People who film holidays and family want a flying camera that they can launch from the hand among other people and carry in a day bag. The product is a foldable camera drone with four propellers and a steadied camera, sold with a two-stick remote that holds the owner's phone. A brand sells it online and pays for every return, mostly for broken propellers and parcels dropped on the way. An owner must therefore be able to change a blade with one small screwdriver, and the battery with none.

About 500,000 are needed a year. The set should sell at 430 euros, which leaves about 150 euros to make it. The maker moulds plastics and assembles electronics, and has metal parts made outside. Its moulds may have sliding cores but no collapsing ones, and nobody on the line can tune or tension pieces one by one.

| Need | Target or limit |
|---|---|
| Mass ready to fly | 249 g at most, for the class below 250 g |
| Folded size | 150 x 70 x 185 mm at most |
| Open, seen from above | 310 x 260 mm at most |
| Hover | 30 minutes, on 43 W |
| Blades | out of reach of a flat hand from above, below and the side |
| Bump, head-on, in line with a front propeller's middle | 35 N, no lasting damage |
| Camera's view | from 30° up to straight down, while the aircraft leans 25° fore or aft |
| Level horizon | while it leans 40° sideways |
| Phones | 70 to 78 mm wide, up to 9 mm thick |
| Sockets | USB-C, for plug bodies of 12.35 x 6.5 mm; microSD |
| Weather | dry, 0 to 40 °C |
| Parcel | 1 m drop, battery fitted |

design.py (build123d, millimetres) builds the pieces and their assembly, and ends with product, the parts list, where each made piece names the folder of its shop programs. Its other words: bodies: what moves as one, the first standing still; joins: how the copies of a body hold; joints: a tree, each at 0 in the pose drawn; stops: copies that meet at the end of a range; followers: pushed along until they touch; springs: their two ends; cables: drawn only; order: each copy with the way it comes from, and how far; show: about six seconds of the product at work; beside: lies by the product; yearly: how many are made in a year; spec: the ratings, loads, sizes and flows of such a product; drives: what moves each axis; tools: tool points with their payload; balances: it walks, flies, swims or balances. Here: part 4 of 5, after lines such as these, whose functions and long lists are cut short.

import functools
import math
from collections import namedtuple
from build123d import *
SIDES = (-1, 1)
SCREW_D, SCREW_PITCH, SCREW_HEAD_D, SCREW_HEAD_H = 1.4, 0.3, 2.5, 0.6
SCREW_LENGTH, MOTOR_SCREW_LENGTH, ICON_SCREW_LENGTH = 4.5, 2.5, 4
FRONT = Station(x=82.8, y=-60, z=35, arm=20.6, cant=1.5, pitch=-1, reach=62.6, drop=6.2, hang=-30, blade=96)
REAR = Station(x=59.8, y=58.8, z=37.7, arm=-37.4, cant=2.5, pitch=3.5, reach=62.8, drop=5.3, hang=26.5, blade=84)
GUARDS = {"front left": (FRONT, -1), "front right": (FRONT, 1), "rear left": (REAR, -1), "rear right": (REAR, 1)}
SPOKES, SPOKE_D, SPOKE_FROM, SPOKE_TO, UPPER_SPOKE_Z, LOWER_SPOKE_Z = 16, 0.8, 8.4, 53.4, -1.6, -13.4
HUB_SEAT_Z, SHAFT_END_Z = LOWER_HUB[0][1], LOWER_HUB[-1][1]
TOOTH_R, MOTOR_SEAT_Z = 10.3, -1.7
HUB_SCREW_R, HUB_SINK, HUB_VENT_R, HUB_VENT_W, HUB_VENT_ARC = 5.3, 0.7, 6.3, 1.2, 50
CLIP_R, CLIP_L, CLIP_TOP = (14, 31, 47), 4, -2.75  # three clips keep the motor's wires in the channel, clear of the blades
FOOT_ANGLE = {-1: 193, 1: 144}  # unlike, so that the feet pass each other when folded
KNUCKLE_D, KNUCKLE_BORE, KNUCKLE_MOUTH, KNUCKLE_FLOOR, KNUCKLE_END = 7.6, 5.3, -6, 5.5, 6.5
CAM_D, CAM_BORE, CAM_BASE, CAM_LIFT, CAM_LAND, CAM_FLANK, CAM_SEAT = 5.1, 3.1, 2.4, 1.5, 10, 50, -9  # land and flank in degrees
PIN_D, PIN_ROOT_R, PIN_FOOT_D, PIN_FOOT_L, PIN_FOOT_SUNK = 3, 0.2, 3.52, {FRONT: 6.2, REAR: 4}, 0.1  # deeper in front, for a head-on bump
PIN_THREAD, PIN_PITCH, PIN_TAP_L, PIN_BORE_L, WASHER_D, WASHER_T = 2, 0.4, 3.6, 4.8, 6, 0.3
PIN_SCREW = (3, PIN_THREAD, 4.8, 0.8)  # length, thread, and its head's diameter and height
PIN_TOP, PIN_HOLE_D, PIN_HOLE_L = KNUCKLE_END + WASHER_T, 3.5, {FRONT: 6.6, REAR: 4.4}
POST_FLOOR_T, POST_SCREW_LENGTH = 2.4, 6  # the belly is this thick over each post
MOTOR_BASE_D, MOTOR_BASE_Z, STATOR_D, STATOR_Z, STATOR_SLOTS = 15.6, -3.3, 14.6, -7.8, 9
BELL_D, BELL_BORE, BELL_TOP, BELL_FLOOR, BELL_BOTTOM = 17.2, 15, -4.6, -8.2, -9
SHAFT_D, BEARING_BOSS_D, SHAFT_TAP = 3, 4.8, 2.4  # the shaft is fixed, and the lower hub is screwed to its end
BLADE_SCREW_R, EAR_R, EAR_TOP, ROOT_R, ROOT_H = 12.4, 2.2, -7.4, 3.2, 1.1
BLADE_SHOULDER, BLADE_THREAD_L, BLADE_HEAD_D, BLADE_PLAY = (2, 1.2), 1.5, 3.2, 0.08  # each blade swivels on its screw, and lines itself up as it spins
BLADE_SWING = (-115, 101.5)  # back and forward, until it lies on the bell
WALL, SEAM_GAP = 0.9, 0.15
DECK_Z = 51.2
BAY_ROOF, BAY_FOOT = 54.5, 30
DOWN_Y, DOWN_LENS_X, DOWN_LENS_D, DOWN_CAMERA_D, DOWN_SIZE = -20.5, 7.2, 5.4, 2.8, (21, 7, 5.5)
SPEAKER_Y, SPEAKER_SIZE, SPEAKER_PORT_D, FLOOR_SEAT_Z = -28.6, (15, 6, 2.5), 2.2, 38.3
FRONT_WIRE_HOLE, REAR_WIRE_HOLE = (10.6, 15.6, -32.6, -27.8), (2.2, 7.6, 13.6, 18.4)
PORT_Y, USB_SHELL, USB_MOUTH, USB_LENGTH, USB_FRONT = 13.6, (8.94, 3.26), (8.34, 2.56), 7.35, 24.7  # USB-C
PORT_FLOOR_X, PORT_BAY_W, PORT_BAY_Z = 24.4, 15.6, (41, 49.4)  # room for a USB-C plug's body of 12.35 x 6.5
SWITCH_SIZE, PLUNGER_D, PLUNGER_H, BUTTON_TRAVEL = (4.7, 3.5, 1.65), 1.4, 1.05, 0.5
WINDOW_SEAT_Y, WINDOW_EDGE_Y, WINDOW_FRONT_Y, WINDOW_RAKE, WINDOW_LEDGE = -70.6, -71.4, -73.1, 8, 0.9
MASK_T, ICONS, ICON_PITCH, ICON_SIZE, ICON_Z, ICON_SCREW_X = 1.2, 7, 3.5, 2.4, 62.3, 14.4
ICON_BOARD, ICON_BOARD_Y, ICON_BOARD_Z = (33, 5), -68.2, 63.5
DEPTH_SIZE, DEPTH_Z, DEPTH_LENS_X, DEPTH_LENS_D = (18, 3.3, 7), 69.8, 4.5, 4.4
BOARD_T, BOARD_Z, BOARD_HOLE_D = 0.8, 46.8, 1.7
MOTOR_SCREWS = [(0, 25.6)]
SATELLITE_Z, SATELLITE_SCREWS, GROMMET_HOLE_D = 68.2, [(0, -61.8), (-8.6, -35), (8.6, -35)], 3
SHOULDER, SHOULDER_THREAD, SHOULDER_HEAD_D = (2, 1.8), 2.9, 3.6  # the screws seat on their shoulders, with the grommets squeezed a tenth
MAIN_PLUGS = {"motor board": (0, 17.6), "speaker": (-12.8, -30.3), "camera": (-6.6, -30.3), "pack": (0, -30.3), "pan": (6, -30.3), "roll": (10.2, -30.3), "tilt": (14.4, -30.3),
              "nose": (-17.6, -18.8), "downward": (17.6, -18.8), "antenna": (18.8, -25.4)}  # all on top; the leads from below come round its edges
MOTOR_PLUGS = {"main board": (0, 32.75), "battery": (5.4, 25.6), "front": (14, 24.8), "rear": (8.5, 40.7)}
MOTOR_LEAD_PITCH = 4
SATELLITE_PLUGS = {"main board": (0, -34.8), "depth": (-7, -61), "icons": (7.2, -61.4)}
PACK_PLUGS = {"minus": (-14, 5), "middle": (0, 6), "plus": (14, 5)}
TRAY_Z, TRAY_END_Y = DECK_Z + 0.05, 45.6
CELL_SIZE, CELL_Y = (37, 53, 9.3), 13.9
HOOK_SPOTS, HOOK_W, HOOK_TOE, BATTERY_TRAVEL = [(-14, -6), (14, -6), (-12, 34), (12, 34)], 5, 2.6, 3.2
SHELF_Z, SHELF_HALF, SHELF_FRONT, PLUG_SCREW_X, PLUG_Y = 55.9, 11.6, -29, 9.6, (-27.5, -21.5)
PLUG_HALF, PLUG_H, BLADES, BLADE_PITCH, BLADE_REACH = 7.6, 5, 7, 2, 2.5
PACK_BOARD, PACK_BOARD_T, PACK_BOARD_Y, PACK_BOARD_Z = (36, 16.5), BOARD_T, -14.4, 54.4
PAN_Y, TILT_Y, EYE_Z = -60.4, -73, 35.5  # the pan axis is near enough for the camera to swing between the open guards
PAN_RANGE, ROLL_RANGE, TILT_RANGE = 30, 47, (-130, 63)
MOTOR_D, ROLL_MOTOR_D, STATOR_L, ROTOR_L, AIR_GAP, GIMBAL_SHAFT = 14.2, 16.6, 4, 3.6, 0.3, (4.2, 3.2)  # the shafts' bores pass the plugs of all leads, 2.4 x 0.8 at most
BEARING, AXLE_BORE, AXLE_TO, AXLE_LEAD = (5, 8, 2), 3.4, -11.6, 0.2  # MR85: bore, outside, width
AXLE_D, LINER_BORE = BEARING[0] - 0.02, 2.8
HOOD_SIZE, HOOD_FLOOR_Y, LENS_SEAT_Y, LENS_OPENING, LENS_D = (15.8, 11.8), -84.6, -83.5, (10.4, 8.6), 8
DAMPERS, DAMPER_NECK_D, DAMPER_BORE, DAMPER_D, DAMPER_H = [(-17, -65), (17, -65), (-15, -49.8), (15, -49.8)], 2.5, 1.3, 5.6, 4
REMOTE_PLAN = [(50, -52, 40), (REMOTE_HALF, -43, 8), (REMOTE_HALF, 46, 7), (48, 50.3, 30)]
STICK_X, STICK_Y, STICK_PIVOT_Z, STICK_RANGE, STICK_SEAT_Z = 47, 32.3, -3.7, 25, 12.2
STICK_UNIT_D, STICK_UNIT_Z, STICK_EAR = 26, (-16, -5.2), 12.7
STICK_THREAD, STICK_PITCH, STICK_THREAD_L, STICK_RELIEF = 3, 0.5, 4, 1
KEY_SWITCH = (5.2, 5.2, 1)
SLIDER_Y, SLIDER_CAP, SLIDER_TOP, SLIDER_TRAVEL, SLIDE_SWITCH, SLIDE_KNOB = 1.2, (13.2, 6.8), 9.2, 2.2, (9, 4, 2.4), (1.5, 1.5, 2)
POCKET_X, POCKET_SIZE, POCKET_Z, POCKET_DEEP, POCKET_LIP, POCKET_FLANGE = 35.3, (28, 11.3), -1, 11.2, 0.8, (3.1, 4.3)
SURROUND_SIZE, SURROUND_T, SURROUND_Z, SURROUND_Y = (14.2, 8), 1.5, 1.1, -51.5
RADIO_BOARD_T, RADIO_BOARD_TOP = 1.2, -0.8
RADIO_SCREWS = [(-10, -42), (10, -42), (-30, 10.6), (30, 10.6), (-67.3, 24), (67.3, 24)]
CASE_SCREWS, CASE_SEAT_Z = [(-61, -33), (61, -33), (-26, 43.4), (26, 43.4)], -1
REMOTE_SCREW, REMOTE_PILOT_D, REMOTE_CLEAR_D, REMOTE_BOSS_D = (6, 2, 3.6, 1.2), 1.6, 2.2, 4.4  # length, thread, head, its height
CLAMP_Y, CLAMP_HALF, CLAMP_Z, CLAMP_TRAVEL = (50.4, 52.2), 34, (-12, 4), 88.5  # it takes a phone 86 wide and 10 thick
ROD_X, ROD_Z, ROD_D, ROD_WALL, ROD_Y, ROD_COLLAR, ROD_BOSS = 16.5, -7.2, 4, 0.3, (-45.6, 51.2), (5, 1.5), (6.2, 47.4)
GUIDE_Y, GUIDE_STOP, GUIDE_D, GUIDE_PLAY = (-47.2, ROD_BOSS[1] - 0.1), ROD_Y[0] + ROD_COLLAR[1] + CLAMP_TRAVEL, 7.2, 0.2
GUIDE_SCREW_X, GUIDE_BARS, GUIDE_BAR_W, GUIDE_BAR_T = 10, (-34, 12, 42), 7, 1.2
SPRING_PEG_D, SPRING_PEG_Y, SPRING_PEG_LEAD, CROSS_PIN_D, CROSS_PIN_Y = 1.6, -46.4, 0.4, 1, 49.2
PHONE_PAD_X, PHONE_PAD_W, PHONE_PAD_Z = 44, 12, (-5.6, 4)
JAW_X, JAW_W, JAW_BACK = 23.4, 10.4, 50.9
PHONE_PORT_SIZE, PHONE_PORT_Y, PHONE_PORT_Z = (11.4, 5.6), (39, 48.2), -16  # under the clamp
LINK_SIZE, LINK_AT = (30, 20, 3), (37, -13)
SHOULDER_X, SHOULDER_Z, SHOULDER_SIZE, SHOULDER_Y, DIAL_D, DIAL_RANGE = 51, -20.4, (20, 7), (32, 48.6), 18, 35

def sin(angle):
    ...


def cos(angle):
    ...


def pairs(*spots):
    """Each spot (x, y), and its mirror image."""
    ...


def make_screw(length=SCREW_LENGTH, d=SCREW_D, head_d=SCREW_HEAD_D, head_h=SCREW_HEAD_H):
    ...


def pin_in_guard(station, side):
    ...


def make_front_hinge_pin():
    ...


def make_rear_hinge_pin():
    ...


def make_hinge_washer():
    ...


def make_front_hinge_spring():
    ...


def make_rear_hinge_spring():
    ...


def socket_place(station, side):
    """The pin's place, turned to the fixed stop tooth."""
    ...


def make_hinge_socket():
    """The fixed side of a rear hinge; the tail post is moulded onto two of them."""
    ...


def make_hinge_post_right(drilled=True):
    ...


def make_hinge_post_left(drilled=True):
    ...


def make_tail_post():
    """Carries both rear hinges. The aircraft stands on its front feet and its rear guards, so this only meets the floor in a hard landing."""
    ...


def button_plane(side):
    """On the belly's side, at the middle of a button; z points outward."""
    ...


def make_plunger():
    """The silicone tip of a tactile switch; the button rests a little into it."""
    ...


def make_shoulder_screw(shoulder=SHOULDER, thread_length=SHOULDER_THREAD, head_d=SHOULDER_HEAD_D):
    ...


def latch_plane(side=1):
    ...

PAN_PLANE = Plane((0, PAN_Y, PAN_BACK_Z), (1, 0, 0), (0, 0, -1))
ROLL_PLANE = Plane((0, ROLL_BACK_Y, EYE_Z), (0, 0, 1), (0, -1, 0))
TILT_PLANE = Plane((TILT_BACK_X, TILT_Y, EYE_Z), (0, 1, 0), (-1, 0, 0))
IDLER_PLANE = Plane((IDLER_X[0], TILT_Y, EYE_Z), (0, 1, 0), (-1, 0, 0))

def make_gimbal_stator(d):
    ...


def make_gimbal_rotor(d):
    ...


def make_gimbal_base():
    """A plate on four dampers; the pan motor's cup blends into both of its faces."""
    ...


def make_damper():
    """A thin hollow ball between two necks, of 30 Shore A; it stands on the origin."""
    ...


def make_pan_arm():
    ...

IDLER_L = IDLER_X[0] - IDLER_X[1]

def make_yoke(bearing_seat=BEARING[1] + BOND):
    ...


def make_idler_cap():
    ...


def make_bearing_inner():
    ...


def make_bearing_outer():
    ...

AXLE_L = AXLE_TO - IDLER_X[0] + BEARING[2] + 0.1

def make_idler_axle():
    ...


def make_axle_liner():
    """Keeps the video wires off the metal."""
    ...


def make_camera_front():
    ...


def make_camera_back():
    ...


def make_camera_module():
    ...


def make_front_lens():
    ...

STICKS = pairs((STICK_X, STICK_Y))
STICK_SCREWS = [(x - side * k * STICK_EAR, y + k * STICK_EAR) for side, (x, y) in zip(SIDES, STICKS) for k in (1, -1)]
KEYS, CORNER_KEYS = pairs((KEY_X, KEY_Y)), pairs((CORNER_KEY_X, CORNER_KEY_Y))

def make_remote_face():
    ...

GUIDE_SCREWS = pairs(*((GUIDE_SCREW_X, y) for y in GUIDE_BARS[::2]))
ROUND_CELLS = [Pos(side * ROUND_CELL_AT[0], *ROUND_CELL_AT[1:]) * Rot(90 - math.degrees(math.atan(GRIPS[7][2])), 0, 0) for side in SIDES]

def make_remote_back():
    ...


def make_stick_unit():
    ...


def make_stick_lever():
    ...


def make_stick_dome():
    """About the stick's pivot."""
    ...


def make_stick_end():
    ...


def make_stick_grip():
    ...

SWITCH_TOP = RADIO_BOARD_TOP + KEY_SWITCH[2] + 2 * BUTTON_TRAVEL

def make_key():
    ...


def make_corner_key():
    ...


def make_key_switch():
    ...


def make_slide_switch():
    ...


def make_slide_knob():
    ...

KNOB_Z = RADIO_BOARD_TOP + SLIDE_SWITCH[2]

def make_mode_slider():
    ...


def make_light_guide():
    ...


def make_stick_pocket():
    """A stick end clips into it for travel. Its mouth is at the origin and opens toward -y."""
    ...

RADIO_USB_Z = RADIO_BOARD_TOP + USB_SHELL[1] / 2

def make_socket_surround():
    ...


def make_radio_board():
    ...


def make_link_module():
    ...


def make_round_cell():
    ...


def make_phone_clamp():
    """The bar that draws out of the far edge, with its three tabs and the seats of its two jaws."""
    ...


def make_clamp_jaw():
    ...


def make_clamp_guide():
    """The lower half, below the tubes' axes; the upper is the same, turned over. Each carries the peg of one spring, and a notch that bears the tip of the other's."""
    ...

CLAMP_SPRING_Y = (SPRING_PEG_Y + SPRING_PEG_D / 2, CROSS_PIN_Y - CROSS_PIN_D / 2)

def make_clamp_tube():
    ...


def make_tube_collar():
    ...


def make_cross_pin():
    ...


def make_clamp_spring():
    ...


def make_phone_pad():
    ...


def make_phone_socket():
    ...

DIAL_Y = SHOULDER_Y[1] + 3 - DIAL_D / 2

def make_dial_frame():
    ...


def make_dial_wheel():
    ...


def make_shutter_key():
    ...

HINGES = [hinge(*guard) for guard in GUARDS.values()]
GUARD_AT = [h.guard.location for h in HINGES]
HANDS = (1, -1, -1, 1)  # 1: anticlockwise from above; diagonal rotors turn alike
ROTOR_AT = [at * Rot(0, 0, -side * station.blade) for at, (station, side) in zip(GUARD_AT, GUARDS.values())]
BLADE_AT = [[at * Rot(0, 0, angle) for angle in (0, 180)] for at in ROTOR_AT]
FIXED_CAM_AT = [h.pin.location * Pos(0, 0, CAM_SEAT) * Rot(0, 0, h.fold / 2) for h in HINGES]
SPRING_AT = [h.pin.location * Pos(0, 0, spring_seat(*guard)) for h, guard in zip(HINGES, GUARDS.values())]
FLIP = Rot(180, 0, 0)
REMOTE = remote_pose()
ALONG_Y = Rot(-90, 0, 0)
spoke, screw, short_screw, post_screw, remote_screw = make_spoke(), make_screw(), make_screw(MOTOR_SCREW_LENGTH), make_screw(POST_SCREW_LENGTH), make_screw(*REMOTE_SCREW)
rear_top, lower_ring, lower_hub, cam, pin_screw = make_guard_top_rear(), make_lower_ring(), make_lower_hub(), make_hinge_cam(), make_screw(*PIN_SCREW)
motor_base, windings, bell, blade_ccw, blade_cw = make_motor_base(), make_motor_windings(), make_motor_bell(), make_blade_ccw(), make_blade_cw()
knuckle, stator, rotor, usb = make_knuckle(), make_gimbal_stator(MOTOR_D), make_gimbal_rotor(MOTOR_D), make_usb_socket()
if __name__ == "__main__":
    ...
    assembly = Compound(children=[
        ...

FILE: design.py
        make_hinge_post_left(),  # Hinge post left-1
        make_hinge_post_right(),  # Hinge post right-1
        make_tail_post(),  # Tail post-1
        *[socket_place(REAR, side) * make_hinge_socket() for side in SIDES],  # Hinge socket
        *[h.pin.location * Pos(0, 0, KNUCKLE_END) * make_hinge_washer() for h in HINGES],  # Hinge washer
        *[h.pin.location * knuckle for h in HINGES],  # Knuckle
        *[at * cam for at in FIXED_CAM_AT],  # Hinge cam
        *[at * FLIP * cam for at in SPRING_AT],  # Hinge cam
        *[at * make_front_hinge_spring() for at in SPRING_AT[:2]],  # Front hinge spring
        *[at * make_rear_hinge_spring() for at in SPRING_AT[2:]],  # Rear hinge spring
        *[h.pin.location * make_front_hinge_pin() for h in HINGES[:2]],  # Front hinge pin
        *[h.pin.location * make_rear_hinge_pin() for h in HINGES[2:]],  # Rear hinge pin
        *[h.pin.location * Pos(0, 0, PIN_TOP) * pin_screw for h in HINGES],  # Hinge screw
        *[at * motor_base for at in GUARD_AT],  # Motor base
        *[at * windings for at in GUARD_AT],  # Motor windings
        *[at * bell for at in ROTOR_AT],  # Motor bell
        *[at * Rot(0, 0, angle) * Pos(HUB_SCREW_R, 0, -HUB_SINK) * short_screw for at in GUARD_AT for angle in (60, 180, 300)],  # Motor screw
        *[at * Pos(0, 0, HUB_SEAT_Z) * FLIP * short_screw for at in GUARD_AT],  # Hub screw
        *[at * blade_ccw for pair, hand in zip(BLADE_AT, HANDS) if hand > 0 for at in pair],  # Blade ccw
        *[at * blade_cw for pair, hand in zip(BLADE_AT, HANDS) if hand < 0 for at in pair],  # Blade cw
        *[at * Pos(BLADE_SCREW_R, 0, BELL_BOTTOM - BLADE_SHOULDER[1]) * FLIP * make_shoulder_screw(BLADE_SHOULDER, BLADE_THREAD_L, BLADE_HEAD_D) for pair in BLADE_AT for at in pair],  # Blade screw
        *[Pos(x, y, BAY_ROOF + WALL) * make_damper() for x, y in DAMPERS],  # Damper
        make_gimbal_base(),  # Gimbal base-1
        *[plane.location * stator for plane in (PAN_PLANE, TILT_PLANE)],  # Gimbal stator
        *[plane.location * rotor for plane in (PAN_PLANE, TILT_PLANE)],  # Gimbal rotor
        ROLL_PLANE.location * make_gimbal_stator(ROLL_MOTOR_D),  # Roll stator-1
        ROLL_PLANE.location * make_gimbal_rotor(ROLL_MOTOR_D),  # Roll rotor-1
        make_pan_arm(),  # Pan arm-1
        make_yoke(),  # Yoke-1
        IDLER_PLANE.offset(0.1).location * make_bearing_outer(),  # Bearing outer ring-1
        IDLER_PLANE.offset(0.1).location * make_bearing_inner(),  # Bearing inner ring-1
        IDLER_PLANE.offset(BEARING[2] + 0.1 - AXLE_L).location * make_idler_axle(),  # Idler axle-1
        IDLER_PLANE.offset(BEARING[2] - 0.1 - AXLE_L).location * make_axle_liner(),  # Axle liner-1
        IDLER_PLANE.offset(IDLER_L - WALL).location * make_idler_cap(),  # Idler cap-1
        make_camera_front(),  # Camera front-1
        make_camera_back(),  # Camera back-1
        make_camera_module(),  # Camera module-1
        Plane((0, LENS_SEAT_Y, EYE_Z), (1, 0, 0), (0, -1, 0)).location * make_front_lens(),  # Front lens-1
        REMOTE * make_remote_face(),  # Remote face-1
        REMOTE * make_remote_back(),  # Remote back-1
        REMOTE * Pos(0, 0, RADIO_BOARD_TOP - RADIO_BOARD_T) * make_radio_board(),  # Radio board-1
        REMOTE * Plane((0, SURROUND_Y + 0.1, RADIO_USB_Z), (1, 0, 0), (0, -1, 0)).location * usb,  # Charging socket-1
        REMOTE * make_socket_surround(),  # Socket surround-1
        REMOTE * Pos(*LINK_AT, RADIO_BOARD_TOP - RADIO_BOARD_T) * FLIP * make_link_module(),  # Link module-1
        *[REMOTE * at * make_round_cell() for at in ROUND_CELLS],  # Remote cell
        *[REMOTE * Pos(x, y) * Rot(0, 0, 45 + 45 * side) * make_stick_unit() for side, (x, y) in zip(SIDES, STICKS)],  # Stick unit
        *[REMOTE * Pos(x, y) * make_stick_lever() for x, y in STICKS],  # Stick lever
        *[REMOTE * Pos(x, y, STICK_PIVOT_Z) * make_stick_dome() for x, y in STICKS],  # Stick dome
        *[REMOTE * Pos(x, y, STICK_SEAT_Z) * make_stick_end() for x, y in STICKS],  # Stick end
        *[REMOTE * Pos(x, y, STICK_SEAT_Z) * make_stick_grip() for x, y in STICKS],  # Stick grip
        *[REMOTE * Pos(x, y) * make_key() for x, y in KEYS],  # Face button
        *[REMOTE * Pos(x, y) * make_corner_key() for x, y in CORNER_KEYS],  # Corner button
        *[REMOTE * Pos(x, y, RADIO_BOARD_TOP) * make_key_switch() for x, y in KEYS + CORNER_KEYS],  # Button switch
        *[REMOTE * Pos(x, y, RADIO_BOARD_TOP + KEY_SWITCH[2]) * make_plunger() for x, y in KEYS + CORNER_KEYS],  # Button plunger
        REMOTE * Pos(0, SLIDER_Y) * make_mode_slider(),  # Mode slider-1
        REMOTE * Pos(0, SLIDER_Y, RADIO_BOARD_TOP) * make_slide_switch(),  # Slide switch-1
        REMOTE * Pos(0, SLIDER_Y, KNOB_Z) * make_slide_knob(),  # Slide knob-1
        REMOTE * make_light_guide(),  # Light guide-1
        *[REMOTE * Pos(x, REMOTE_PLAN[0][1], z) * Rot(0, 90 + 90 * side, 0) * make_stick_pocket() for side, (x, z) in zip(SIDES, pairs((POCKET_X, POCKET_Z)))],  # Stick pocket
        REMOTE * make_phone_clamp(),  # Phone clamp-1
        *[REMOTE * Pos(side * JAW_X, 0) * make_clamp_jaw() for side in SIDES],  # Clamp jaw
        *[REMOTE * Pos(0, 0, ROD_Z) * Rot(0, angle, 0) * make_clamp_guide() for angle in (0, 180)],  # Clamp guide
        *[REMOTE * Pos(x, y, ROD_Z + GUIDE_BAR_T) * remote_screw for x, y in GUIDE_SCREWS],  # Guide screw
        REMOTE * Pos(0, 0, PHONE_PORT_Z) * make_phone_socket(),  # Phone socket-1
        *[REMOTE * Pos(x, ROD_Y[0], z) * ALONG_Y * make_clamp_tube() for x, z in pairs((ROD_X, ROD_Z))],  # Clamp tube
        *[REMOTE * Pos(x, ROD_Y[0], z) * ALONG_Y * make_tube_collar() for x, z in pairs((ROD_X, ROD_Z))],  # Tube collar
        *[REMOTE * Pos(x, CROSS_PIN_Y, z) * make_cross_pin() for x, z in pairs((ROD_X, ROD_Z))],  # Cross pin
        *[REMOTE * Pos(x, CLAMP_SPRING_Y[0], z) * ALONG_Y * make_clamp_spring() for x, z in pairs((ROD_X, ROD_Z))],  # Clamp spring
        *[REMOTE * Pos(side * PHONE_PAD_X, 0) * make_phone_pad() for side in SIDES],  # Phone pad
        REMOTE * Pos(-SHOULDER_X, 0, SHOULDER_Z) * make_dial_frame(),  # Dial frame-1
        REMOTE * Pos(-SHOULDER_X, DIAL_Y, SHOULDER_Z) * make_dial_wheel(),  # Dial wheel-1
        REMOTE * Pos(SHOULDER_X, 0, SHOULDER_Z) * make_shutter_key(),  # Shutter key-1
        *[REMOTE * Pos(x, y, RADIO_BOARD_TOP - RADIO_BOARD_T) * FLIP * make_screw(5, *REMOTE_SCREW[1:]) for x, y in RADIO_SCREWS],  # Radio screw
        *[REMOTE * Pos(x, y, STICK_UNIT_Z[1] - 1.6) * FLIP * remote_screw for x, y in STICK_SCREWS],  # Stick screw
        *[REMOTE * Pos(x, y, CASE_SEAT_Z - 2.2) * FLIP * remote_screw for x, y in CASE_SCREWS],  # Case screw
    ])


# ---------------------------------------------------------------- product

def made(material, finish, **more):
    return {"material": material, "finish": finish, **more}


def bought(name, material, finish, grams, **more):
    return {"bought": name, "material": material, "finish": finish, "grams": grams, **more}


def thread(d, pitch, start, end, male=False):
    return {"male": male, "d": d, "pitch": pitch, "from": list(start), "to": list(end)}

def tapping_screw(length=SCREW_LENGTH, d=SCREW_D, pitch=0.45):
    return bought(f"thread-forming pan head screw {d} x {length}, cross recess", "steel", "nickel steel", round(0.008 * d * d * (length + 1.5), 2), threads=[thread(d, -pitch, (0, 0, 0), (0, 0, -length), True)])


def named(piece, count, first=1):
    return [f"{piece}-{k}" for k in range(first, first + count)]


def xyz(v):
    return [round(c, 4) for c in Vector(v)]


def way_in(at, v):
    """A direction that is given in a place's own axes."""
    return xyz(Plane(at).from_local_coords(Vector(v)) - at.position)


def spot_in(at, v):
    return xyz(Plane(at).from_local_coords(Vector(v)))


PALE, GREY, DARK, BLACK = "#dcdddc plastic", "#bfc0c1 plastic", "#3c3d3f plastic", "#161617 plastic"
ROTOR_MOTOR = "brushless outrunner motor 1403, 3400 KV, fixed shaft 3 tapped M1.4, with blade ears"
ROLL_MOTOR = "brushless gimbal motor 1403, hollow shaft, with Hall angle encoder"
GIMBAL_MOTOR = "brushless gimbal motor 1203, hollow shaft, with Hall angle encoder"
STICK_UNIT, DIAL_UNIT, SLIDE_UNIT = "two-axis Hall joystick unit, sprung to centre", "thumb dial with Hall sensor, sprung to centre", "slide switch, three positions with detents, surface mount"
SIDE_SWITCH, BUTTON_SWITCH = "side-push tactile switch 4.7 x 3.5, silicone plunger, 0.5 travel, surface mount", "tactile switch 5.2 x 5.2, silicone plunger, 0.5 travel, surface mount"
IDLER_BEARING, BATTERY_CONNECTOR = "ball bearing MR85, 5 x 8 x 2", "battery blade connector, 7 poles at 2 mm, 20 A"
SPOKE = bought(f"pultruded carbon rod {SPOKE_D} x {SPOKE_TO - SPOKE_FROM:g}", "carbon fibre", "#29292b plastic", 0.035)
USB = bought("USB-C socket, 16 pins", "stainless steel", "blackened steel", 0.5)
BANDS = [f"Guard band {name}" for name in GUARDS]

MADE = {
    **dict.fromkeys(("Belly shell", "Nose shell", "Deck", "Side button", "Battery tray", "Battery cover", "Battery latch left", "Battery latch right", "Cell spacer"), made("PC-ABS", PALE)),
    **dict.fromkeys(("Guard top left", "Guard top right", "Guard top rear", *BANDS, "Lower ring", "Lower hub", "Wire clip"), made("PA6", PALE)),
    **dict.fromkeys(("Hinge post left", "Hinge post right", "Tail post", "Hinge socket", "Knuckle"), made("PA6-GF30", PALE)),
    **dict.fromkeys(("Blade ccw", "Blade cw", "Gimbal base"), made("PA6-GF30", DARK)),
    **dict.fromkeys(("Main board", "Motor board", "Satellite board", "Icon board", "Pack board", "Radio board"), made("FR4", BLACK)),
    **dict.fromkeys(("Pan arm", "Yoke"), made("aluminium A380", "#3c3d3f paint")),
    **dict.fromkeys(("Camera front", "Camera back", "Idler cap"), made("PC-ABS", DARK)),
    "Damper": made("silicone", "black rubber"),
    **dict.fromkeys(("Front hinge spring", "Rear hinge spring", "Clamp spring"), made("spring steel", "steel")),
    **dict.fromkeys(("Remote face", "Remote back", "Socket surround"), made("ABS", GREY)),
    **dict.fromkeys(("Face button", "Corner button", "Mode slider", "Phone clamp"), made("ABS", DARK)),
    **dict.fromkeys(("Stick dome", "Light mask"), made("ABS", BLACK)),
    "Clamp guide": made("acetal (POM)", BLACK),
    **dict.fromkeys(("Stick grip", "Stick pocket", "Phone pad", "Clamp jaw"), made("rubber EPDM", "black rubber")),
    "Window": made("PC", "#08080a plastic"),
    "Light guide": made("PC", "white plastic"),
    "Heat spreader": made("aluminium 5052-H32", "aluminium"),
    "Hinge cam": made("stainless steel 420", "steel"),
    **dict.fromkeys(("Front hinge pin", "Rear hinge pin"), made("bolt steel 23MnB4", "nickel steel", threads=[thread(PIN_THREAD, PIN_PITCH, (0, 0, PIN_TOP), (0, 0, PIN_TOP - PIN_TAP_L))])),
    "Idler axle": made("aluminium 6061-T6", "aluminium"),
    **dict.fromkeys(("Clamp tube", "Tube collar"), made("stainless steel 304", "stainless steel")),
    "Stick end": made("aluminium 6061-T6", "aluminium", threads=[thread(STICK_THREAD, STICK_PITCH, (0, 0, -STICK_RELIEF), (0, 0, -STICK_THREAD_L), True)]),
}
BOUGHT = {
    "Upper spoke": SPOKE, "Lower spoke": SPOKE, "USB socket": USB, "Charging socket": USB,
    **dict.fromkeys(("Spreader screw", "Board screw", "Deck screw", "Plug screw", "Nose screw", "Rim screw"), tapping_screw()),
    "Post screw": tapping_screw(POST_SCREW_LENGTH),
    "Satellite screw": bought(f"thread-forming shoulder screw {SCREW_D} x {SHOULDER_THREAD}, shoulder {SHOULDER[0]} x {SHOULDER[1]}, cross recess", "steel", "nickel steel", 0.11,
                              threads=[thread(SCREW_D, -0.45, (0, 0, -SHOULDER[1]), (0, 0, -SHOULDER[1] - SHOULDER_THREAD), True)]),
    **dict.fromkeys(("Stick screw", "Case screw", "Guide screw"), tapping_screw(*REMOTE_SCREW[:2], 0.6)),
    "Icon screw": tapping_screw(ICON_SCREW_LENGTH), "Radio screw": tapping_screw(5, REMOTE_SCREW[1], 0.6),
    **dict.fromkeys(("Motor screw", "Hub screw"), bought(f"pan head screw M{SCREW_D} x {MOTOR_SCREW_LENGTH}, cross recess, thread lock", "steel", "nickel steel", 0.05,
                                                        threads=[thread(SCREW_D, SCREW_PITCH, (0, 0, 0), (0, 0, -MOTOR_SCREW_LENGTH), True)])),
    "Blade screw": bought(f"shoulder screw M{SCREW_D} x {BLADE_THREAD_L}, shoulder {BLADE_SHOULDER[0]} x {BLADE_SHOULDER[1]}, cross recess, thread lock", "steel", "blackened steel", 0.07,
                          threads=[thread(SCREW_D, SCREW_PITCH, (0, 0, -BLADE_SHOULDER[1]), (0, 0, -BLADE_SHOULDER[1] - BLADE_THREAD_L), True)]),
    "Grommet": bought(f"damping grommet for a {GROMMET_HOLE_D} hole in a {BOARD_T} board", "silicone", "black rubber", 0.03),
    "Hinge washer": bought(f"PTFE washer {PIN_D + 0.2:g} x {WASHER_D} x {WASHER_T}", "PTFE", "white plastic", 0.013),
    "Hinge screw": bought(f"wafer head screw M{PIN_THREAD} x {PIN_SCREW[0]}, head {PIN_SCREW[2]} x {PIN_SCREW[3]}, cross recess, thread lock", "steel", "nickel steel", 0.17,
                          threads=[thread(PIN_THREAD, PIN_PITCH, (0, 0, 0), (0, 0, -PIN_SCREW[0]), True)]),
    "Magnet": {"bought": "MAGNET 2x1"},
    "Antenna": bought("flexible strip antenna 2.4 and 5.8 GHz, with coax", "polyimide", "black plastic", 0.3),
    "Motor base": bought(ROTOR_MOTOR, "aluminium 7075", "grey anodised", 1, threads=[thread(SCREW_D, SCREW_PITCH, (0, 0, SHAFT_END_Z), (0, 0, SHAFT_END_Z + SHAFT_TAP)),
                         *(thread(SCREW_D, SCREW_PITCH, *((HUB_SCREW_R * cos(a), HUB_SCREW_R * sin(a), z) for z in (MOTOR_SEAT_Z, MOTOR_BASE_Z))) for a in (60, 180, 300))]),
    "Motor windings": bought(ROTOR_MOTOR, "copper on silicon steel", "copper", 3),
    "Motor bell": bought(ROTOR_MOTOR, "aluminium and steel", "black anodised", 2.7, threads=[thread(SCREW_D, SCREW_PITCH, (x, 0, BELL_BOTTOM), (x, 0, EAR_TOP)) for x in (-BLADE_SCREW_R, BLADE_SCREW_R)]),
    "Roll stator": bought(ROLL_MOTOR, "copper on silicon steel", "#3c3d3f paint", 1.8), "Roll rotor": bought(ROLL_MOTOR, "aluminium and steel", "#3c3d3f paint", 1.3),
    "Gimbal stator": bought(GIMBAL_MOTOR, "copper on silicon steel", "#3c3d3f paint", 1.4), "Gimbal rotor": bought(GIMBAL_MOTOR, "aluminium and steel", "#3c3d3f paint", 1),
    "Bearing outer ring": bought(IDLER_BEARING, "bearing steel", "steel", 0.16), "Bearing inner ring": bought(IDLER_BEARING, "bearing steel", "steel", 0.1),
    "Axle liner": bought(f"silicone sleeving {LINER_BORE} x {AXLE_BORE}", "silicone", "black rubber", 0.02),
    "Camera module": bought("camera module 1/1.3 inch, 48 MP, f/1.7, with gyro", "glass and plastic", "black plastic", 4.5),
    "Front lens": bought("glass lens 8 mm, coated", "glass", "#4f6a55 plastic", 0.15),
    "Depth sensor": bought("time-of-flight depth sensor module, 0.3 to 8 m", "plastic", "black plastic", 0.8),
    "Downward sensor": bought("downward camera and infrared ranger module", "plastic", "black plastic", 1.1),
    "Speaker": bought("micro speaker 15 x 6 x 2.5, 8 ohm, 0.5 W", "plastic and steel", "black plastic", 0.7),
    "Card socket": bought("push-push microSD socket 14 x 15.2, surface mount", "stainless steel and plastic", "stainless steel", 0.4),
    "Side switch": bought(SIDE_SWITCH, "plastic", "black plastic", 0.05), "Side plunger": bought(SIDE_SWITCH, "silicone", "black rubber", 0.002),
    "Processor": bought("video processor with radio and memory, BGA 12 x 12, 2.5 W", "epoxy", "black plastic", 0.4),
    "Thermal pad": bought("thermal pad 12 x 12 x 1, 6 W/mK", "silicone", "#6db3e0 rubber", 0.3),
    "Patch antenna": bought("ceramic patch antenna 18 x 18 x 2, GNSS", "ceramic", "#d8b79a plastic", 2.6),
    "Battery plug": bought(BATTERY_CONNECTOR + ", plug", "plastic and brass", "black plastic", 0.8), "Battery socket": bought(BATTERY_CONNECTOR + ", socket", "plastic and brass", "black plastic", 0.8),
    "Cell": bought("lithium-ion pouch cell 933753, 3.58 V, 3.11 Ah, 11.15 Wh", "lithium-ion cell", "aluminium", 34),
    "Remote cell": bought("lithium-ion cell 18500 with protection, thermistor and leads, 3.6 V, 1.4 Ah", "lithium-ion cell", "#3b6fb5 plastic", 34),
    "Phone socket": bought("USB-C panel socket with 5k1 on its CC pins, and a four-core lead", "plastic and steel", "black plastic", 1.5),
    "Link module": bought("video link module 2.4 and 5.8 GHz with its antennas, USB and serial, 30 x 20 x 3, 2.3 W", "FR4 and steel", "steel", 5),
    "Cross pin": bought(f"dowel pin {CROSS_PIN_D} x {ROD_D}", "stainless steel", "stainless steel", 0.02),
    "Stick unit": bought(STICK_UNIT, "acetal and steel", "black plastic", 14),
    "Stick lever": bought(STICK_UNIT, "steel", "blackened steel", 3, threads=[thread(STICK_THREAD, STICK_PITCH, (0, 0, STICK_SEAT_Z), (0, 0, STICK_SEAT_Z - STICK_THREAD_L - 1))]),
    "Button switch": bought(BUTTON_SWITCH, "plastic and steel", "steel", 0.1), "Button plunger": bought(BUTTON_SWITCH, "silicone", "black rubber", 0.002),
    "Slide switch": bought(SLIDE_UNIT, "plastic and steel", "steel", 0.3), "Slide knob": bought(SLIDE_UNIT, "plastic", "black plastic", 0.02),
    "Dial frame": bought(DIAL_UNIT, "plastic", DARK, 2.5), "Dial wheel": bought(DIAL_UNIT, "plastic", BLACK, 1.3),
    "Shutter key": bought("shoulder push-button module with leads", "plastic", DARK, 1.5),
}

TOPS = ["Guard top left-1", "Guard top right-1", *named("Guard top rear", 2)]
POSTS = ["Hinge post left-1", "Hinge post right-1", "Hinge socket-1", "Hinge socket-2"]
EXTRAS = [["Antenna-1"], ["Antenna-2"], [], ["Magnet-1"]]
HINGE_SPRINGS = named("Front hinge spring", 2) + named("Rear hinge spring", 2)
HINGE_PINS = named("Front hinge pin", 2) + named("Rear hinge pin", 2)
BLADE_PAIRS = [named("Blade ccw", 2), named("Blade cw", 2), named("Blade cw", 2, 3), named("Blade ccw", 2, 3)]
UP, DOWN, AHEAD, BEHIND, LEFT, RIGHT = [0, 0, 1], [0, 0, -1], [0, -1, 0], [0, 1, 0], [-1, 0, 0], [1, 0, 0]


def put(copies, way=None, travel=30, **more):
    return {"put": [copies] if isinstance(copies, str) else copies, **({"from": way, "travel": travel} if way else {}), **more}


def group(name, *steps):
    return {"group": name, "steps": list(steps)}


def cable(d, finish, *points):
    """Through (body, place, point) in turn; as it passes each, it heads midway between the way from the last point and the way to the next."""
    at = [Vector(spot_in(place, p) if place else p) for _, place, p in points]
    ways = [((b - p).normalized() if b != p else Vector()) + ((p - a).normalized() if a != p else Vector()) for a, p, b in zip([at[0], *at], at, [*at[1:], at[-1]])]
    return {"d": d, "finish": finish, "through": [[body, xyz(p), xyz(way.normalized())] for (body, _, _), p, way in zip(points, at, ways)]}


def abreast(middle, count, pitch):
    """The cores of a flat cable, or the two edges of a wide flex."""
    return [{**middle, "through": [[body, [round(x + (k - (count - 1) / 2) * pitch, 4), y, z], way] for body, (x, y, z), way in middle["through"]]} for k in range(count)]


def on(body, *points, place=None, side=1):
    return [(body, place, (side * x, y, z)) for x, y, z in points]


def folds(share, which):
    return {f"fold {name}": round(abs(h.fold) * share, 2) for name, h in zip(GUARDS, HINGES) if name.startswith(which)}


bodies, joins, joints, stops, followers, springs, drives, guard_steps, hinge_steps = {"frame": ["Belly shell-1"]}, [], [], [], [], [], [], [], []
for k, (name, h) in enumerate(zip(GUARDS, HINGES)):
    n, top, band, post, sleeve, clips = k + 1, TOPS[k], f"{BANDS[k]}-1", POSTS[k], f"Knuckle-{k + 1}", named("Wire clip", len(CLIP_R), k * len(CLIP_R) + 1)
    upper, lower = named("Upper spoke", SPOKES - 1, k * (SPOKES - 1) + 1), named("Lower spoke", SPOKES, k * SPOKES + 1)
    ring, hub, base, coils, bell_copy, fixed_cam, sliding_cam = f"Lower ring-{n}", f"Lower hub-{n}", f"Motor base-{n}", f"Motor windings-{n}", f"Motor bell-{n}", f"Hinge cam-{n}", f"Hinge cam-{n + 4}"
    rim_screws, motor_screws, blade_screws = named("Rim screw", 2, 2 * k + 1), named("Motor screw", 3, 3 * k + 1), named("Blade screw", 2, 2 * k + 1)
    up, down, along, back = xyz(h.guard.z_dir), xyz(-h.guard.z_dir), xyz(h.pin.z_dir), xyz(-h.pin.z_dir)
    fold = round(abs(h.fold), 2)
    bodies[f"guard {name}"] = [top, band, sleeve, f"Hinge washer-{n}", *clips, ring, hub, base, coils, *EXTRAS[k], HINGE_SPRINGS[k], *upper, *lower, *rim_screws, *motor_screws, f"Hub screw-{n}"]
    bodies[f"rotor {name}"] = [bell_copy, *blade_screws]
    bodies[f"cam {name}"] = [sliding_cam]
    joins += [[top, band, "weld"], [band, sleeve, "overmould"], [ring, band, "snap"], [HINGE_PINS[k], post, "press"], [f"Hinge screw-{n}", HINGE_PINS[k], "glue"]]
    joins += [[extra, band if k < 2 else top, "glue"] for extra in EXTRAS[k]] + [[clip, top, "glue"] for clip in clips]
    joins += [[top, s, "overmould"] for s in upper] + [[part, s, "overmould"] for part in (ring, hub) for s in lower]
    joints += [{"name": f"fold {name}", "type": "hinge", "on": "frame", "moves": f"guard {name}", "at": xyz(h.pin.origin), "axis": along if h.fold > 0 else back, "range": [0, fold], "holds_by": [sliding_cam, fixed_cam], "lifted": True,
                **({"after": folds(1, "rear")} if k < 2 else {})},
               {"name": f"cam {name}", "type": "slide", "on": f"guard {name}", "moves": f"cam {name}", "at": xyz(SPRING_AT[k].position), "axis": along, "range": [-0.05, CAM_LIFT]},
               {"name": f"rotor {name}", "type": "hinge", "on": f"guard {name}", "moves": f"rotor {name}", "at": spot_in(GUARD_AT[k], (0, 0, BELL_TOP)), "axis": up if HANDS[k] > 0 else down}]
    for blade, at, which in zip(BLADE_PAIRS[k], BLADE_AT[k], "ab"):
        bodies[f"blade {name} {which}"] = [blade]
        joints.append({"name": f"blade {name} {which}", "type": "hinge", "on": f"rotor {name}", "moves": f"blade {name} {which}", "at": spot_in(at, (BLADE_SCREW_R, 0, BELL_BOTTOM)), "axis": up if HANDS[k] > 0 else down,
                       "range": list(BLADE_SWING), "holds_by": "load"})
    stops += [{"joint": f"fold {name}", "at": 0, "between": [top, post if k < 2 else "Tail post-1"]}, {"joint": f"fold {name}", "at": fold, "between": [sleeve, post]}]
    followers.append({"joint": f"cam {name}", "between": [sliding_cam, fixed_cam], "toward": -1})
    springs.append({"copy": HINGE_SPRINGS[k], "from": [f"cam {name}", xyz(SPRING_AT[k].position)], "to": [f"guard {name}", spot_in(h.pin.location, (0, 0, KNUCKLE_FLOOR))]})
    drives.append({"joint": f"rotor {name}", "by": [base, bell_copy], "rated": 0.008, "peak": 0.013, "speed": 15200 * 6})  # 0.6 N at 11,000 rpm, and about 1 N at the bridges' limit
    guard_steps += [group(f"lower guard {name}", put(lower), put(ring, down, 10), put(hub, down, 10)),
                    group(f"band {name}", put(sleeve), put(band, xyz(-h.guard.x_dir), 10), *([put(EXTRAS[k], up)] if k < 2 else [])),
                    group(f"guard {name}", put(upper), put(top, up, 15), *([put(EXTRAS[k], down, 15)] if k == 3 else []), put(f"@band {name}", down, 40), put(rim_screws, up, 10),
                          put([base, coils, bell_copy], down, 15), put(motor_screws, up, 10), put(clips, down, 15), put(BLADE_PAIRS[k], down, 15), put(blade_screws, down, 10), put(f"@lower guard {name}", down, 35),
                          put(f"Hub screw-{n}", down, 10), put(HINGE_SPRINGS[k], back, 14), put(sliding_cam, back, 8))]
    # The guard slides onto its pin a little folded, so that it passes the post's horn, and opens as it seats
    hinge_steps.append([put(HINGE_PINS[k], along, 10), put(fixed_cam, along, 20), put(f"@guard {name}", path=[xyz(h.pin.z_dir * 2), xyz(h.pin.z_dir * 16)], lead=math.copysign(72, h.fold), at=xyz(h.pin.origin)),
                        put(f"Hinge washer-{n}", along, 5), put(f"Hinge screw-{n}", along, 10)])

bodies |= {"pan": ["Pan arm-1", "Gimbal rotor-1", "Roll stator-1"],
           "roll": ["Yoke-1", "Roll rotor-1", "Gimbal stator-2", "Bearing outer ring-1", "Idler cap-1"],
           "camera": ["Camera front-1", "Camera back-1", "Camera module-1", "Front lens-1", "Gimbal rotor-2", "Idler axle-1", "Axle liner-1", "Bearing inner ring-1"],
           **{f"stick {hand}": [f"{piece}-{n}" for piece in ("Stick lever", "Stick dome", "Stick end", "Stick grip")] for n, hand in ((1, "left"), (2, "right"))},
           "dial": ["Dial wheel-1"], "slider": ["Mode slider-1", "Slide knob-1"], "clamp": ["Phone clamp-1", *(copy for piece in ("Clamp jaw", "Clamp tube", "Tube collar", "Cross pin", "Clamp spring") for copy in named(piece, 2))]}
FACE_UP, FACE_DOWN, FAR, NEAR = (way_in(REMOTE, v) for v in (UP, DOWN, BEHIND, AHEAD))
joints += [{"name": "pan", "type": "hinge", "on": "frame", "moves": "pan", "at": xyz(PAN_PLANE.offset(STATOR_L).origin), "axis": UP, "range": [-PAN_RANGE, PAN_RANGE]},
           {"name": "roll", "type": "hinge", "on": "pan", "moves": "roll", "at": xyz(ROLL_PLANE.offset(STATOR_L).origin), "axis": AHEAD, "range": [-ROLL_RANGE, ROLL_RANGE]},
           {"name": "tilt", "type": "hinge", "on": "roll", "moves": "camera", "at": [0, TILT_Y, EYE_Z], "axis": LEFT, "range": list(TILT_RANGE)},
           *({"name": f"stick {hand}", "type": "ball", "on": "frame", "moves": f"stick {hand}", "at": spot_in(REMOTE, (x, y, STICK_PIVOT_Z)), "axis": FACE_UP,
              "range": [-STICK_RANGE, STICK_RANGE], "holds_by": [f"Stick lever-{n}", f"Stick unit-{n}"]} for n, hand, (x, y) in zip((1, 2), ("left", "right"), STICKS)),
           {"name": "dial", "type": "hinge", "on": "frame", "moves": "dial", "at": spot_in(REMOTE, (-SHOULDER_X, DIAL_Y, SHOULDER_Z)), "axis": FACE_UP, "range": [-DIAL_RANGE, DIAL_RANGE], "holds_by": ["Dial wheel-1", "Dial frame-1"]},
           # The switch's detents are a travel apart; the range is that of the slot, which leaves them 0.15 of room
           {"name": "mode", "type": "slide", "on": "frame", "moves": "slider", "at": spot_in(REMOTE, (0, SLIDER_Y, KNOB_Z)), "axis": RIGHT, "range": [-SLIDER_TRAVEL - 0.15, SLIDER_TRAVEL + 0.15], "holds_by": ["Slide knob-1", "Slide switch-1"]},
           {"name": "clamp", "type": "slide", "on": "frame", "moves": "clamp", "at": spot_in(REMOTE, (0, GUIDE_STOP, ROD_Z)), "axis": FAR, "range": [0, CLAMP_TRAVEL]}]
BUTTONS = zip(("mode", "power", "pause", "remote power", "function", "photo"), named("Side button", 2) + named("Face button", 2) + named("Corner button", 2), named("Side plunger", 2) + named("Button plunger", 4),
              [button_plane(side).location for side in SIDES] + [REMOTE * Pos(x, y, SWITCH_TOP) for x, y in KEYS + CORNER_KEYS])
for name, button, plunger, at in BUTTONS:
    bodies[f"{name} button"] = [button]
    joints.append({"name": f"{name} button", "type": "slide", "on": "frame", "moves": f"{name} button", "at": xyz(at.position), "axis": way_in(at, DOWN), "range": [0, BUTTON_TRAVEL], "holds_by": [plunger, button]})
    stops.append({"joint": f"{name} button", "at": BUTTON_TRAVEL, "between": [button, plunger]})
springs += [{"copy": f"Clamp spring-{n}", "from": ["frame", spot_in(REMOTE, (x, CLAMP_SPRING_Y[0], z))], "to": ["clamp", spot_in(REMOTE, (x, CLAMP_SPRING_Y[1], z))]} for n, (x, z) in zip((1, 2), pairs((ROD_X, ROD_Z)))]
stops += [{"joint": "tilt", "at": angle, "between": [half, "Yoke-1"]} for angle, half in zip(TILT_RANGE, ("Camera front-1", "Camera back-1"))]
stops += [{"joint": joint, "at": side * end, "between": ["Pan arm-1", other]} for joint, end, other in (("pan", PAN_RANGE, "Gimbal base-1"), ("roll", ROLL_RANGE, "Yoke-1")) for side in SIDES]
stops.append({"joint": "clamp", "at": CLAMP_TRAVEL, "between": ["Tube collar-1", "Clamp guide-1"]})
drives += [{"joint": "pan", "by": ["Gimbal stator-1", "Gimbal rotor-1"], "rated": 0.002, "peak": 0.004, "speed": 100},
           {"joint": "roll", "by": ["Roll stator-1", "Roll rotor-1"], "rated": 0.003, "peak": 0.005, "speed": 100},
           {"joint": "tilt", "by": ["Gimbal stator-2", "Gimbal rotor-2"], "rated": 0.002, "peak": 0.004, "speed": 100}]
GLUED = {"Belly shell-1": ["Speaker-1", "Downward sensor-1"], "Window-1": ["Nose shell-1", "Light mask-1"], "Light mask-1": ["Depth sensor-1"], "Heat spreader-1": ["Thermal pad-1"],
         "Battery tray-1": ["Cell-1", "Pack board-1"], "Cell-1": ["Cell-2"], "Cell spacer-1": ["Cell-1", "Pack board-1"], "Gimbal base-1": ["Gimbal stator-1"], "Pan arm-1": ["Gimbal rotor-1", "Roll stator-1"],
         "Yoke-1": ["Roll rotor-1", "Gimbal stator-2", "Bearing outer ring-1", "Idler cap-1"], "Camera front-1": ["Camera back-1", "Camera module-1", "Gimbal rotor-2", "Idler axle-1"], "Camera module-1": ["Front lens-1"],
         "Idler axle-1": ["Bearing inner ring-1", "Axle liner-1"],
         "Remote face-1": ["Light guide-1", *named("Stick pocket", 2), *named("Phone pad", 2)], "Remote back-1": [*named("Remote cell", 2), "Dial frame-1", "Shutter key-1", "Phone socket-1"], "Charging socket-1": ["Socket surround-1"],
         "Phone clamp-1": named("Clamp tube", 2) + named("Clamp jaw", 2), **{f"Clamp tube-{n}": [f"Cross pin-{n}"] for n in (1, 2)}, **{f"Stick lever-{n}": [f"Stick dome-{n}"] for n in (1, 2)}}
SOLDERED = {"Main board-1": ["USB socket-1", "Card socket-1", "Processor-1", *named("Side switch", 2)], "Satellite board-1": ["Patch antenna-1"], "Pack board-1": ["Battery socket-1"],
            "Radio board-1": ["Charging socket-1", "Link module-1", "Slide switch-1", *named("Button switch", 4)]}
PRESSED = {"Mode slider-1": ["Slide knob-1"], **{f"Stick end-{n}": [f"Stick grip-{n}"] for n in (1, 2)}}
joins += [["Tail post-1", socket, "overmould"] for socket in POSTS[2:]]
LATCHES = ["Battery latch left-1", "Battery latch right-1"]
WELDED = {"Battery tray-1": ["Battery cover-1", *LATCHES], "Clamp guide-1": ["Clamp guide-2"], **{f"Clamp tube-{n}": [f"Tube collar-{n}"] for n in (1, 2)}}  # plastics by ultrasound, as the guards are; steel by laser
SNAPPED = {"Belly shell-1": LATCHES + named("Damper", 4), "Gimbal base-1": named("Damper", 4), "Satellite board-1": named("Grommet", 3)}
joins += [[a, b, how] for how, table in (("glue", GLUED), ("solder", SOLDERED), ("press", PRESSED), ("weld", WELDED), ("snap", SNAPPED)) for a, others in table.items() for b in others]

REMOTE_COUNTS = {1: ("Remote face", "Remote back", "Radio board", "Charging socket", "Socket surround", "Phone socket", "Mode slider", "Slide switch", "Slide knob", "Light guide", "Phone clamp",
                     "Dial frame", "Dial wheel", "Shutter key", "Link module"),
                 2: ("Stick unit", "Stick lever", "Stick dome", "Stick end", "Stick grip", "Face button", "Corner button", "Stick pocket", "Clamp tube", "Tube collar", "Cross pin", "Clamp spring", "Phone pad",
                     "Clamp jaw", "Clamp guide", "Remote cell"),
                 4: ("Button switch", "Button plunger", "Stick screw", "Case screw", "Guide screw"), 6: ("Radio screw",)}

order = [
    *guard_steps,
    group("left wheel", put(POSTS[0]), *hinge_steps[0]),
    group("right wheel", put(POSTS[1]), *hinge_steps[1]),
    group("rear wheels", put(POSTS[2:]), put("Tail post-1", BEHIND, 15), *hinge_steps[2], *hinge_steps[3]),
    group("main board", put("Main board-1"), put(["USB socket-1", "Processor-1", *named("Side switch", 2), *named("Side plunger", 2)], DOWN, 10), put("Card socket-1", UP, 10)),
    # The camera's lead is threaded through axle and shafts from the camera outward, plug first
    group("camera", put("Camera front-1"), group("optics", put("Camera module-1"), put("Front lens-1", AHEAD, 10)), put("@optics", BEHIND), put("Camera back-1", BEHIND)),
    group("yoke", put("Yoke-1"), put(["Bearing outer ring-1", "Bearing inner ring-1"], LEFT, 10), put("@camera", AHEAD), put(["Gimbal stator-2", "Gimbal rotor-2"], RIGHT, 15), put("Idler axle-1", LEFT, 12), put("Axle liner-1", LEFT, 12), put("Idler cap-1", LEFT, 10)),
    group("gimbal", put("Pan arm-1"), put(["Roll stator-1", "Roll rotor-1"], AHEAD), put("@yoke", AHEAD), put(["Gimbal stator-1", "Gimbal rotor-1"], UP, 15), put("Gimbal base-1", UP, 15)),
    group("window", put("Light mask-1"), put("Depth sensor-1", BEHIND, 10), put("Icon board-1", BEHIND, 10), put(named("Icon screw", 2), BEHIND, 10), put("Window-1", AHEAD, 10)),
    group("satellite board", put("Satellite board-1"), put("Patch antenna-1", UP, 10), put(named("Grommet", 3), UP, 10)),
    group("nose", put("Nose shell-1"), put("@satellite board", DOWN, 35), put(named("Satellite screw", 3), DOWN, 35), put("@window", AHEAD, 15)),
    # The tabs are welded on with the board lying flat in front of the cells; it is then folded up against them
    group("cells", put("Pack board-1"), put("Battery socket-1", AHEAD, 10), put("Cell spacer-1", BEHIND, 10), put("Cell-1", BEHIND, 10), put("Cell-2", UP, 10)),
    group("battery", put("Battery tray-1"), put("@cells", path=[[0, 12, 0], [0, 0, 30]]),
          put(LATCHES[0], xyz(latch_plane(-1).z_dir), 10), put(LATCHES[1], xyz(latch_plane(1).z_dir), 10), put("Battery cover-1", UP, 35)),
    put("Belly shell-1"),
    put(["@left wheel", "@right wheel", "@rear wheels"], DOWN), put(named("Post screw", 6), UP),
    put(["Speaker-1", "Downward sensor-1"], UP),
    *(put(f"Side button-{n}", path=[xyz(button_plane(side).z_dir * -3), [0, 0, 20]]) for n, side in zip((1, 2), SIDES)),
    put("Heat spreader-1", UP), put(named("Spreader screw", 3), UP), put("Thermal pad-1", UP),
    put("@main board", turn={"at": [PORT_FLOOR_X - WALL / 2, PORT_Y, BOARD_Z + BOARD_T], "axis": BEHIND, "angle": 8}, path=[[-1.7, 0, 0.25], [0, 0, 30]]),
    put("Motor board-1", UP), put(named("Board screw", 2), UP), put("Deck-1", UP), put(named("Deck screw", 6), UP), put("Battery plug-1", UP), put(named("Plug screw", 2), UP),
    put(named("Damper", 4), UP), put("@gimbal", path=[[0, 0, 0.5], [0, -50, 0]]),
    put("@nose", UP, 40), put(named("Nose screw", 4), DOWN, 40),
    put("@battery", path=[[0, BATTERY_TRAVEL, 0], [0, 0, 30]]),
    group("radio board", put("Radio board-1"), put(["Charging socket-1", "Slide switch-1", "Slide knob-1", *named("Button switch", 4), *named("Button plunger", 4)], FACE_UP, 10), put("Link module-1", FACE_DOWN, 10), put("Socket surround-1", NEAR, 10)),
    *(group(f"tube {n}", put(f"Clamp tube-{n}"), put(f"Tube collar-{n}", NEAR, 10), put(f"Clamp spring-{n}", NEAR, 100), put(f"Cross pin-{n}", FACE_UP, 10)) for n in (1, 2)),
    group("clamp", put("Clamp guide-1"), put(["@tube 1", "@tube 2"], FACE_UP, 15), put("Clamp guide-2", FACE_UP, 15), put("Phone clamp-1", FAR, 15)),
    *(group(f"stick {n}", put([f"Stick unit-{n}", f"Stick lever-{n}"]), put(f"Stick dome-{n}", FACE_UP, 15)) for n in (1, 2)),
    *(group(f"stick end {n}", put(f"Stick end-{n}"), put(f"Stick grip-{n}", FACE_DOWN, 25)) for n in (1, 2)),
    group("remote back", put("Remote back-1"), put(named("Remote cell", 2), FACE_UP), put(["Dial frame-1", "Dial wheel-1", "Shutter key-1", "Phone socket-1"], FAR, 25),
          put("@clamp", FACE_UP), put(named("Guide screw", 4), FACE_UP)),
    put("Remote face-1", FACE_UP), put(named("Phone pad", 2), FAR, 10),
    put([*named("Face button", 2), *named("Corner button", 2), "Mode slider-1", "Light guide-1", "@stick 1", "@stick 2", *named("Stick pocket", 2)], FACE_DOWN),
    put(named("Stick screw", 4), FACE_DOWN), put("@radio board", FACE_DOWN), put(named("Radio screw", 6), FACE_DOWN),
    put("@remote back", FACE_DOWN, 40), put(named("Case screw", 4), FACE_DOWN, 45), put([*named("Clamp jaw", 2), "@stick end 1", "@stick end 2"], FACE_UP, 15),
]

# Supply                                     Source                                          Volts  Amperes
#   battery rail                             two cells, gauge, protection and a 20 A fuse    7.2    6 in a hover, 16.5 at most
#   main board                               battery rail, through a 2 A fuse                7.2    0.7
#   standby, the only rail when it is off    regulator on the main board                     3.3    0.0001
#   3.3 V and 1.8 V, switched                two converters on the main board                       1 and 1.4
#   gate drivers and the rotors' controller  switch and regulator on the motor board         3.3    0.1
#   charging                                 USB socket, through the boost charger           5      1.5, while the pack's thermistor allows
#   remote                                   two protected cells in parallel, charged at 1 A 3.6    0.75
# Load                                       Driver or input                                 Cable
#   each rotor motor, 4.7 A in each phase    three half bridges of the motor board           three wires through arm, hinge and belly
#   pan, roll and tilt motors and encoders   three bridges of the main board                 one flex each, through the hollow shafts
#   camera                                   processor                                       micro coax through both shafts and the idler axle
#   two antennas                             processor                                       coax from each foot, round the hollow rim
#   satellite receiver, gyro, barometer      processor                                       flex to the satellite board
#   compass, depth sensor and icons          satellite board                                 flat cable, and flex
#   downward sensor and speaker              processor, and amplifier                        flex, and two wires
#   the pack's gauge and thermistor          power manager, and charger                      three wires from the battery's plug
#   sticks, dial and shutter                 radio board, through a switch                   one flat cable each
#   phone                                    link module; it draws no current from it        flat cable from the socket under the clamp
# It has no brakes and no stop button: the remote's pause button holds it in the air, and the power button cuts the gate drivers and both converters.
WIRE_D, COAX_D, LEAD_D, FLEX_T, VIDEO_D, RIBBON_T = 0.65, 0.8, 1.5, 0.2, 0.5, 0.7
ON_BOARD, UNDER_DECK = BOARD_Z + BOARD_T + 0.6, DECK_Z - WALL - 0.05 - LEAD_D / 2
RED_WIRE, BLACK_WIRE, FLEX = "red rubber", "black rubber", "#1b1b1c plastic"
cables = []
for (name, (station, side)), at in zip(GUARDS.items(), GUARD_AT):
    pin_plane, row, guard = Plane(pin_in_guard(station, side)), name.split()[0], f"guard {name}"
    x0, x1, y0, y1 = FRONT_WIRE_HOLE if station is FRONT else REAR_WIRE_HOLE
    hole_x, hole_y, (plug_x, plug_y) = side * (x0 + x1) / 2, (y0 + y1) / 2, MOTOR_PLUGS[row]
    wrap = [(pin_plane.origin.X + r * cos(angle), pin_plane.origin.Z + 1.12 * r * sin(angle)) for r, angle in ((4.9, 212), (4.9, 250), (5, 295))]
    for k in (-1, 0, 1):
        y, x, land = k * WIRE_D, hole_x + k * WIRE_D, side * plug_x + k * MOTOR_LEAD_PITCH
        in_arm = [(MOTOR_BASE_D / 2, y, -2.4), (30, y, -2.35), (52, y, -2.35), (54.6, y, -3.6), (56.6, y, -5.9)] + [(u, y, z + y * pin_plane.z_dir.Z / pin_plane.z_dir.Y) for u, z in wrap]
        if station is FRONT:  # up between the two boards
            in_belly = [(x, hole_y, 34.5), (x, hole_y, 38.6), (x, hole_y + 3.5, 41.9), (x, hole_y + 8, 42), (x, 16, 42.2), ((x + 2 * land) / 3, 20.6, 43.4), (land, 22.1, 46.8), (land, 23, 48.7)]
        else:
            in_belly = [(x, hole_y, 36), (x, hole_y, 40.2), (x, hole_y + 3, 43), (x, 30, 43.7), (land, 40, 43.7), (land, 42.8, 45), (land, 43.3, 47.2), (land, 42.4, 48.7)]
        cables.append(cable(WIRE_D, BLACK_WIRE, *on(guard, *in_arm, place=at), *on("frame", *in_belly, (land, plug_y, ON_BOARD))))
    if station is FRONT:
        foot, socket = FOOT_ANGLE[side], MAIN_PLUGS["antenna"]
        arc = (foot + 180) % 360 - 180
        way = math.copysign(1, arc)
        polar = [(62.5, foot, -6.8), (60.4, foot, -5.2), (56.6, foot, -5.7), (55, arc - way * 2.4, -5.8), *((55.3, arc - way * 10 + (way * 28 - arc) * k / 9, -5.5) for k in range(10)), (54.15, way * 8, -8.2), (54.2, way * 3, -8.4)]
        in_rim = [(r * cos(angle), r * sin(angle), z) for r, angle, z in polar] + [(56.2, 0, -8.35), (58.3, 0, -10), (61.2, 0, -12.4), (65.2, 0, -12.2)]
        cables.append(cable(COAX_D, BLACK_WIRE, *on(guard, *in_rim, place=at), *on("frame", (hole_x, hole_y - 1.1, 34), (hole_x, hole_y - 1.1, 39), (side * 15, socket[1] - 1, 42.6), (side * 21, socket[1], 43.4),
                                                                                    (side * 24.4, socket[1], 46.4), (side * 22.6, socket[1], 49.4), (side * socket[0], socket[1], ON_BOARD + 0.9))))

for side, finish in zip(SIDES, (BLACK_WIRE, RED_WIRE)):
    (x, y), plug_z = MOTOR_PLUGS["battery"], SHELF_Z + PLUG_H / 2
    r = (plug_z - UNDER_DECK) / 2
    lead = [(x, PLUG_Y[0] - r * sin(angle), UNDER_DECK + r + r * cos(angle)) for angle in range(0, 181, 30)] + [(x, along, UNDER_DECK) for along in (PLUG_Y[0] + 2.5, 0, y - 6, y - 3.5)] + [(x, y, ON_BOARD)]
    cables += [cable(LEAD_D, finish, *on("frame", *lead, side=side)),
               cable(0.5, finish, *on("frame", (side * 0.6 - 6, SPEAKER_Y, FLOOR_SEAT_Z + SPEAKER_SIZE[2]), (side * 0.6 - 8, -30.5, 43.6),
                                      *((MAIN_PLUGS["speaker"][0] + side * 0.6, *at) for at in ((-33.4, 45.6), (-34.6, 47.8), (-33.2, 49.6), (MAIN_PLUGS["speaker"][1], ON_BOARD + 1)))))]
cables += abreast(cable(WIRE_D, "white rubber", *on("frame", (0, PLUG_Y[0], SHELF_Z + PLUG_H / 2), (0, -31.6, 57), (0, -33.4, 52.6), (*MAIN_PLUGS["pack"], ON_BOARD + 1.2))), 3, 1.2)
for k, (minus, plus) in enumerate((("minus", "middle"), ("middle", "plus"))):  # the cells lie back to back, so that all four tabs leave above the spacer
    for x, above in (PACK_PLUGS[minus], PACK_PLUGS[plus]):
        tab_z, land_z = TRAY_Z + WALL + CELL_SIZE[2] + 0.4 * k - 0.2, PACK_BOARD_Z + PACK_BOARD[1] / 2 + above
        x += 0 if x else 2.4 * k - 1.2
        cables.append(cable(FLEX_T, "nickel steel", *on("frame", (x, CELL_Y - CELL_SIZE[1] / 2 + 0.1, tab_z), (x, PACK_BOARD_Y + 0.8, tab_z + 1.2), (x, PACK_BOARD_Y + 0.2, land_z))))
cables += [*abreast(cable(RIBBON_T, BLACK_WIRE, *on("frame", (*MAIN_PLUGS["motor board"], ON_BOARD + 1), (0, MOTOR_SCREWS[0][1], ON_BOARD + 1.3), (*MOTOR_PLUGS["main board"], ON_BOARD + 1))), 5, 1.2),
           *abreast(cable(FLEX_T, FLEX, *on("frame", (*MAIN_PLUGS["nose"], ON_BOARD + 0.5), (-22, -22, 51), (-22.4, -33, 52.4), (-22, -42, 55), (-21, -42, 59.5), (-17, -33, 60.5), (-11, -30.5, 62.6), (-3, -31, 66),
                                            (0, SATELLITE_PLUGS["main board"][1] + 1, SATELLITE_Z - 1.1))), 2, 3),  # its loop lets the nose lie beside the body while it is plugged in
           *abreast(cable(RIBBON_T, BLACK_WIRE, *on("frame", (*SATELLITE_PLUGS["depth"], SATELLITE_Z - 1.6), (-7, -64.4, 66.4), (-7, WINDOW_SEAT_Y + MASK_T + DEPTH_SIZE[1], 67))), 4, 0.8),
           *abreast(cable(FLEX_T, FLEX, *on("frame", (*SATELLITE_PLUGS["icons"], SATELLITE_Z - 1.1), (5.5, -65, 65.4), (3, ICON_BOARD_Y + BOARD_T + 0.2, ICON_BOARD_Z + 1.1))), 2, 3),
           cable(FLEX_T, FLEX, *on("frame", (DOWN_SIZE[0] / 2, DOWN_Y + 1, 43.2), *((x, MAIN_PLUGS["downward"][1], z) for x, z in ((16, 43.4), (22, 44), (24.4, 46.8), (22.6, 49.2))), (*MAIN_PLUGS["downward"], ON_BOARD + 0.5)))]


def to_pan_motor(plug, x):
    """From the main board, over the bay's roof, to the back of the pan motor."""
    px, py = MAIN_PLUGS[plug]
    return on("frame", (px + x, py - 1, ON_BOARD + 0.5), (px + x, -34.5, 51), (px * 0.8 + x, -38.5, 58.5), (px * 0.4 + x, -46, 63), (x, PAN_Y + 4.5, 63.2))
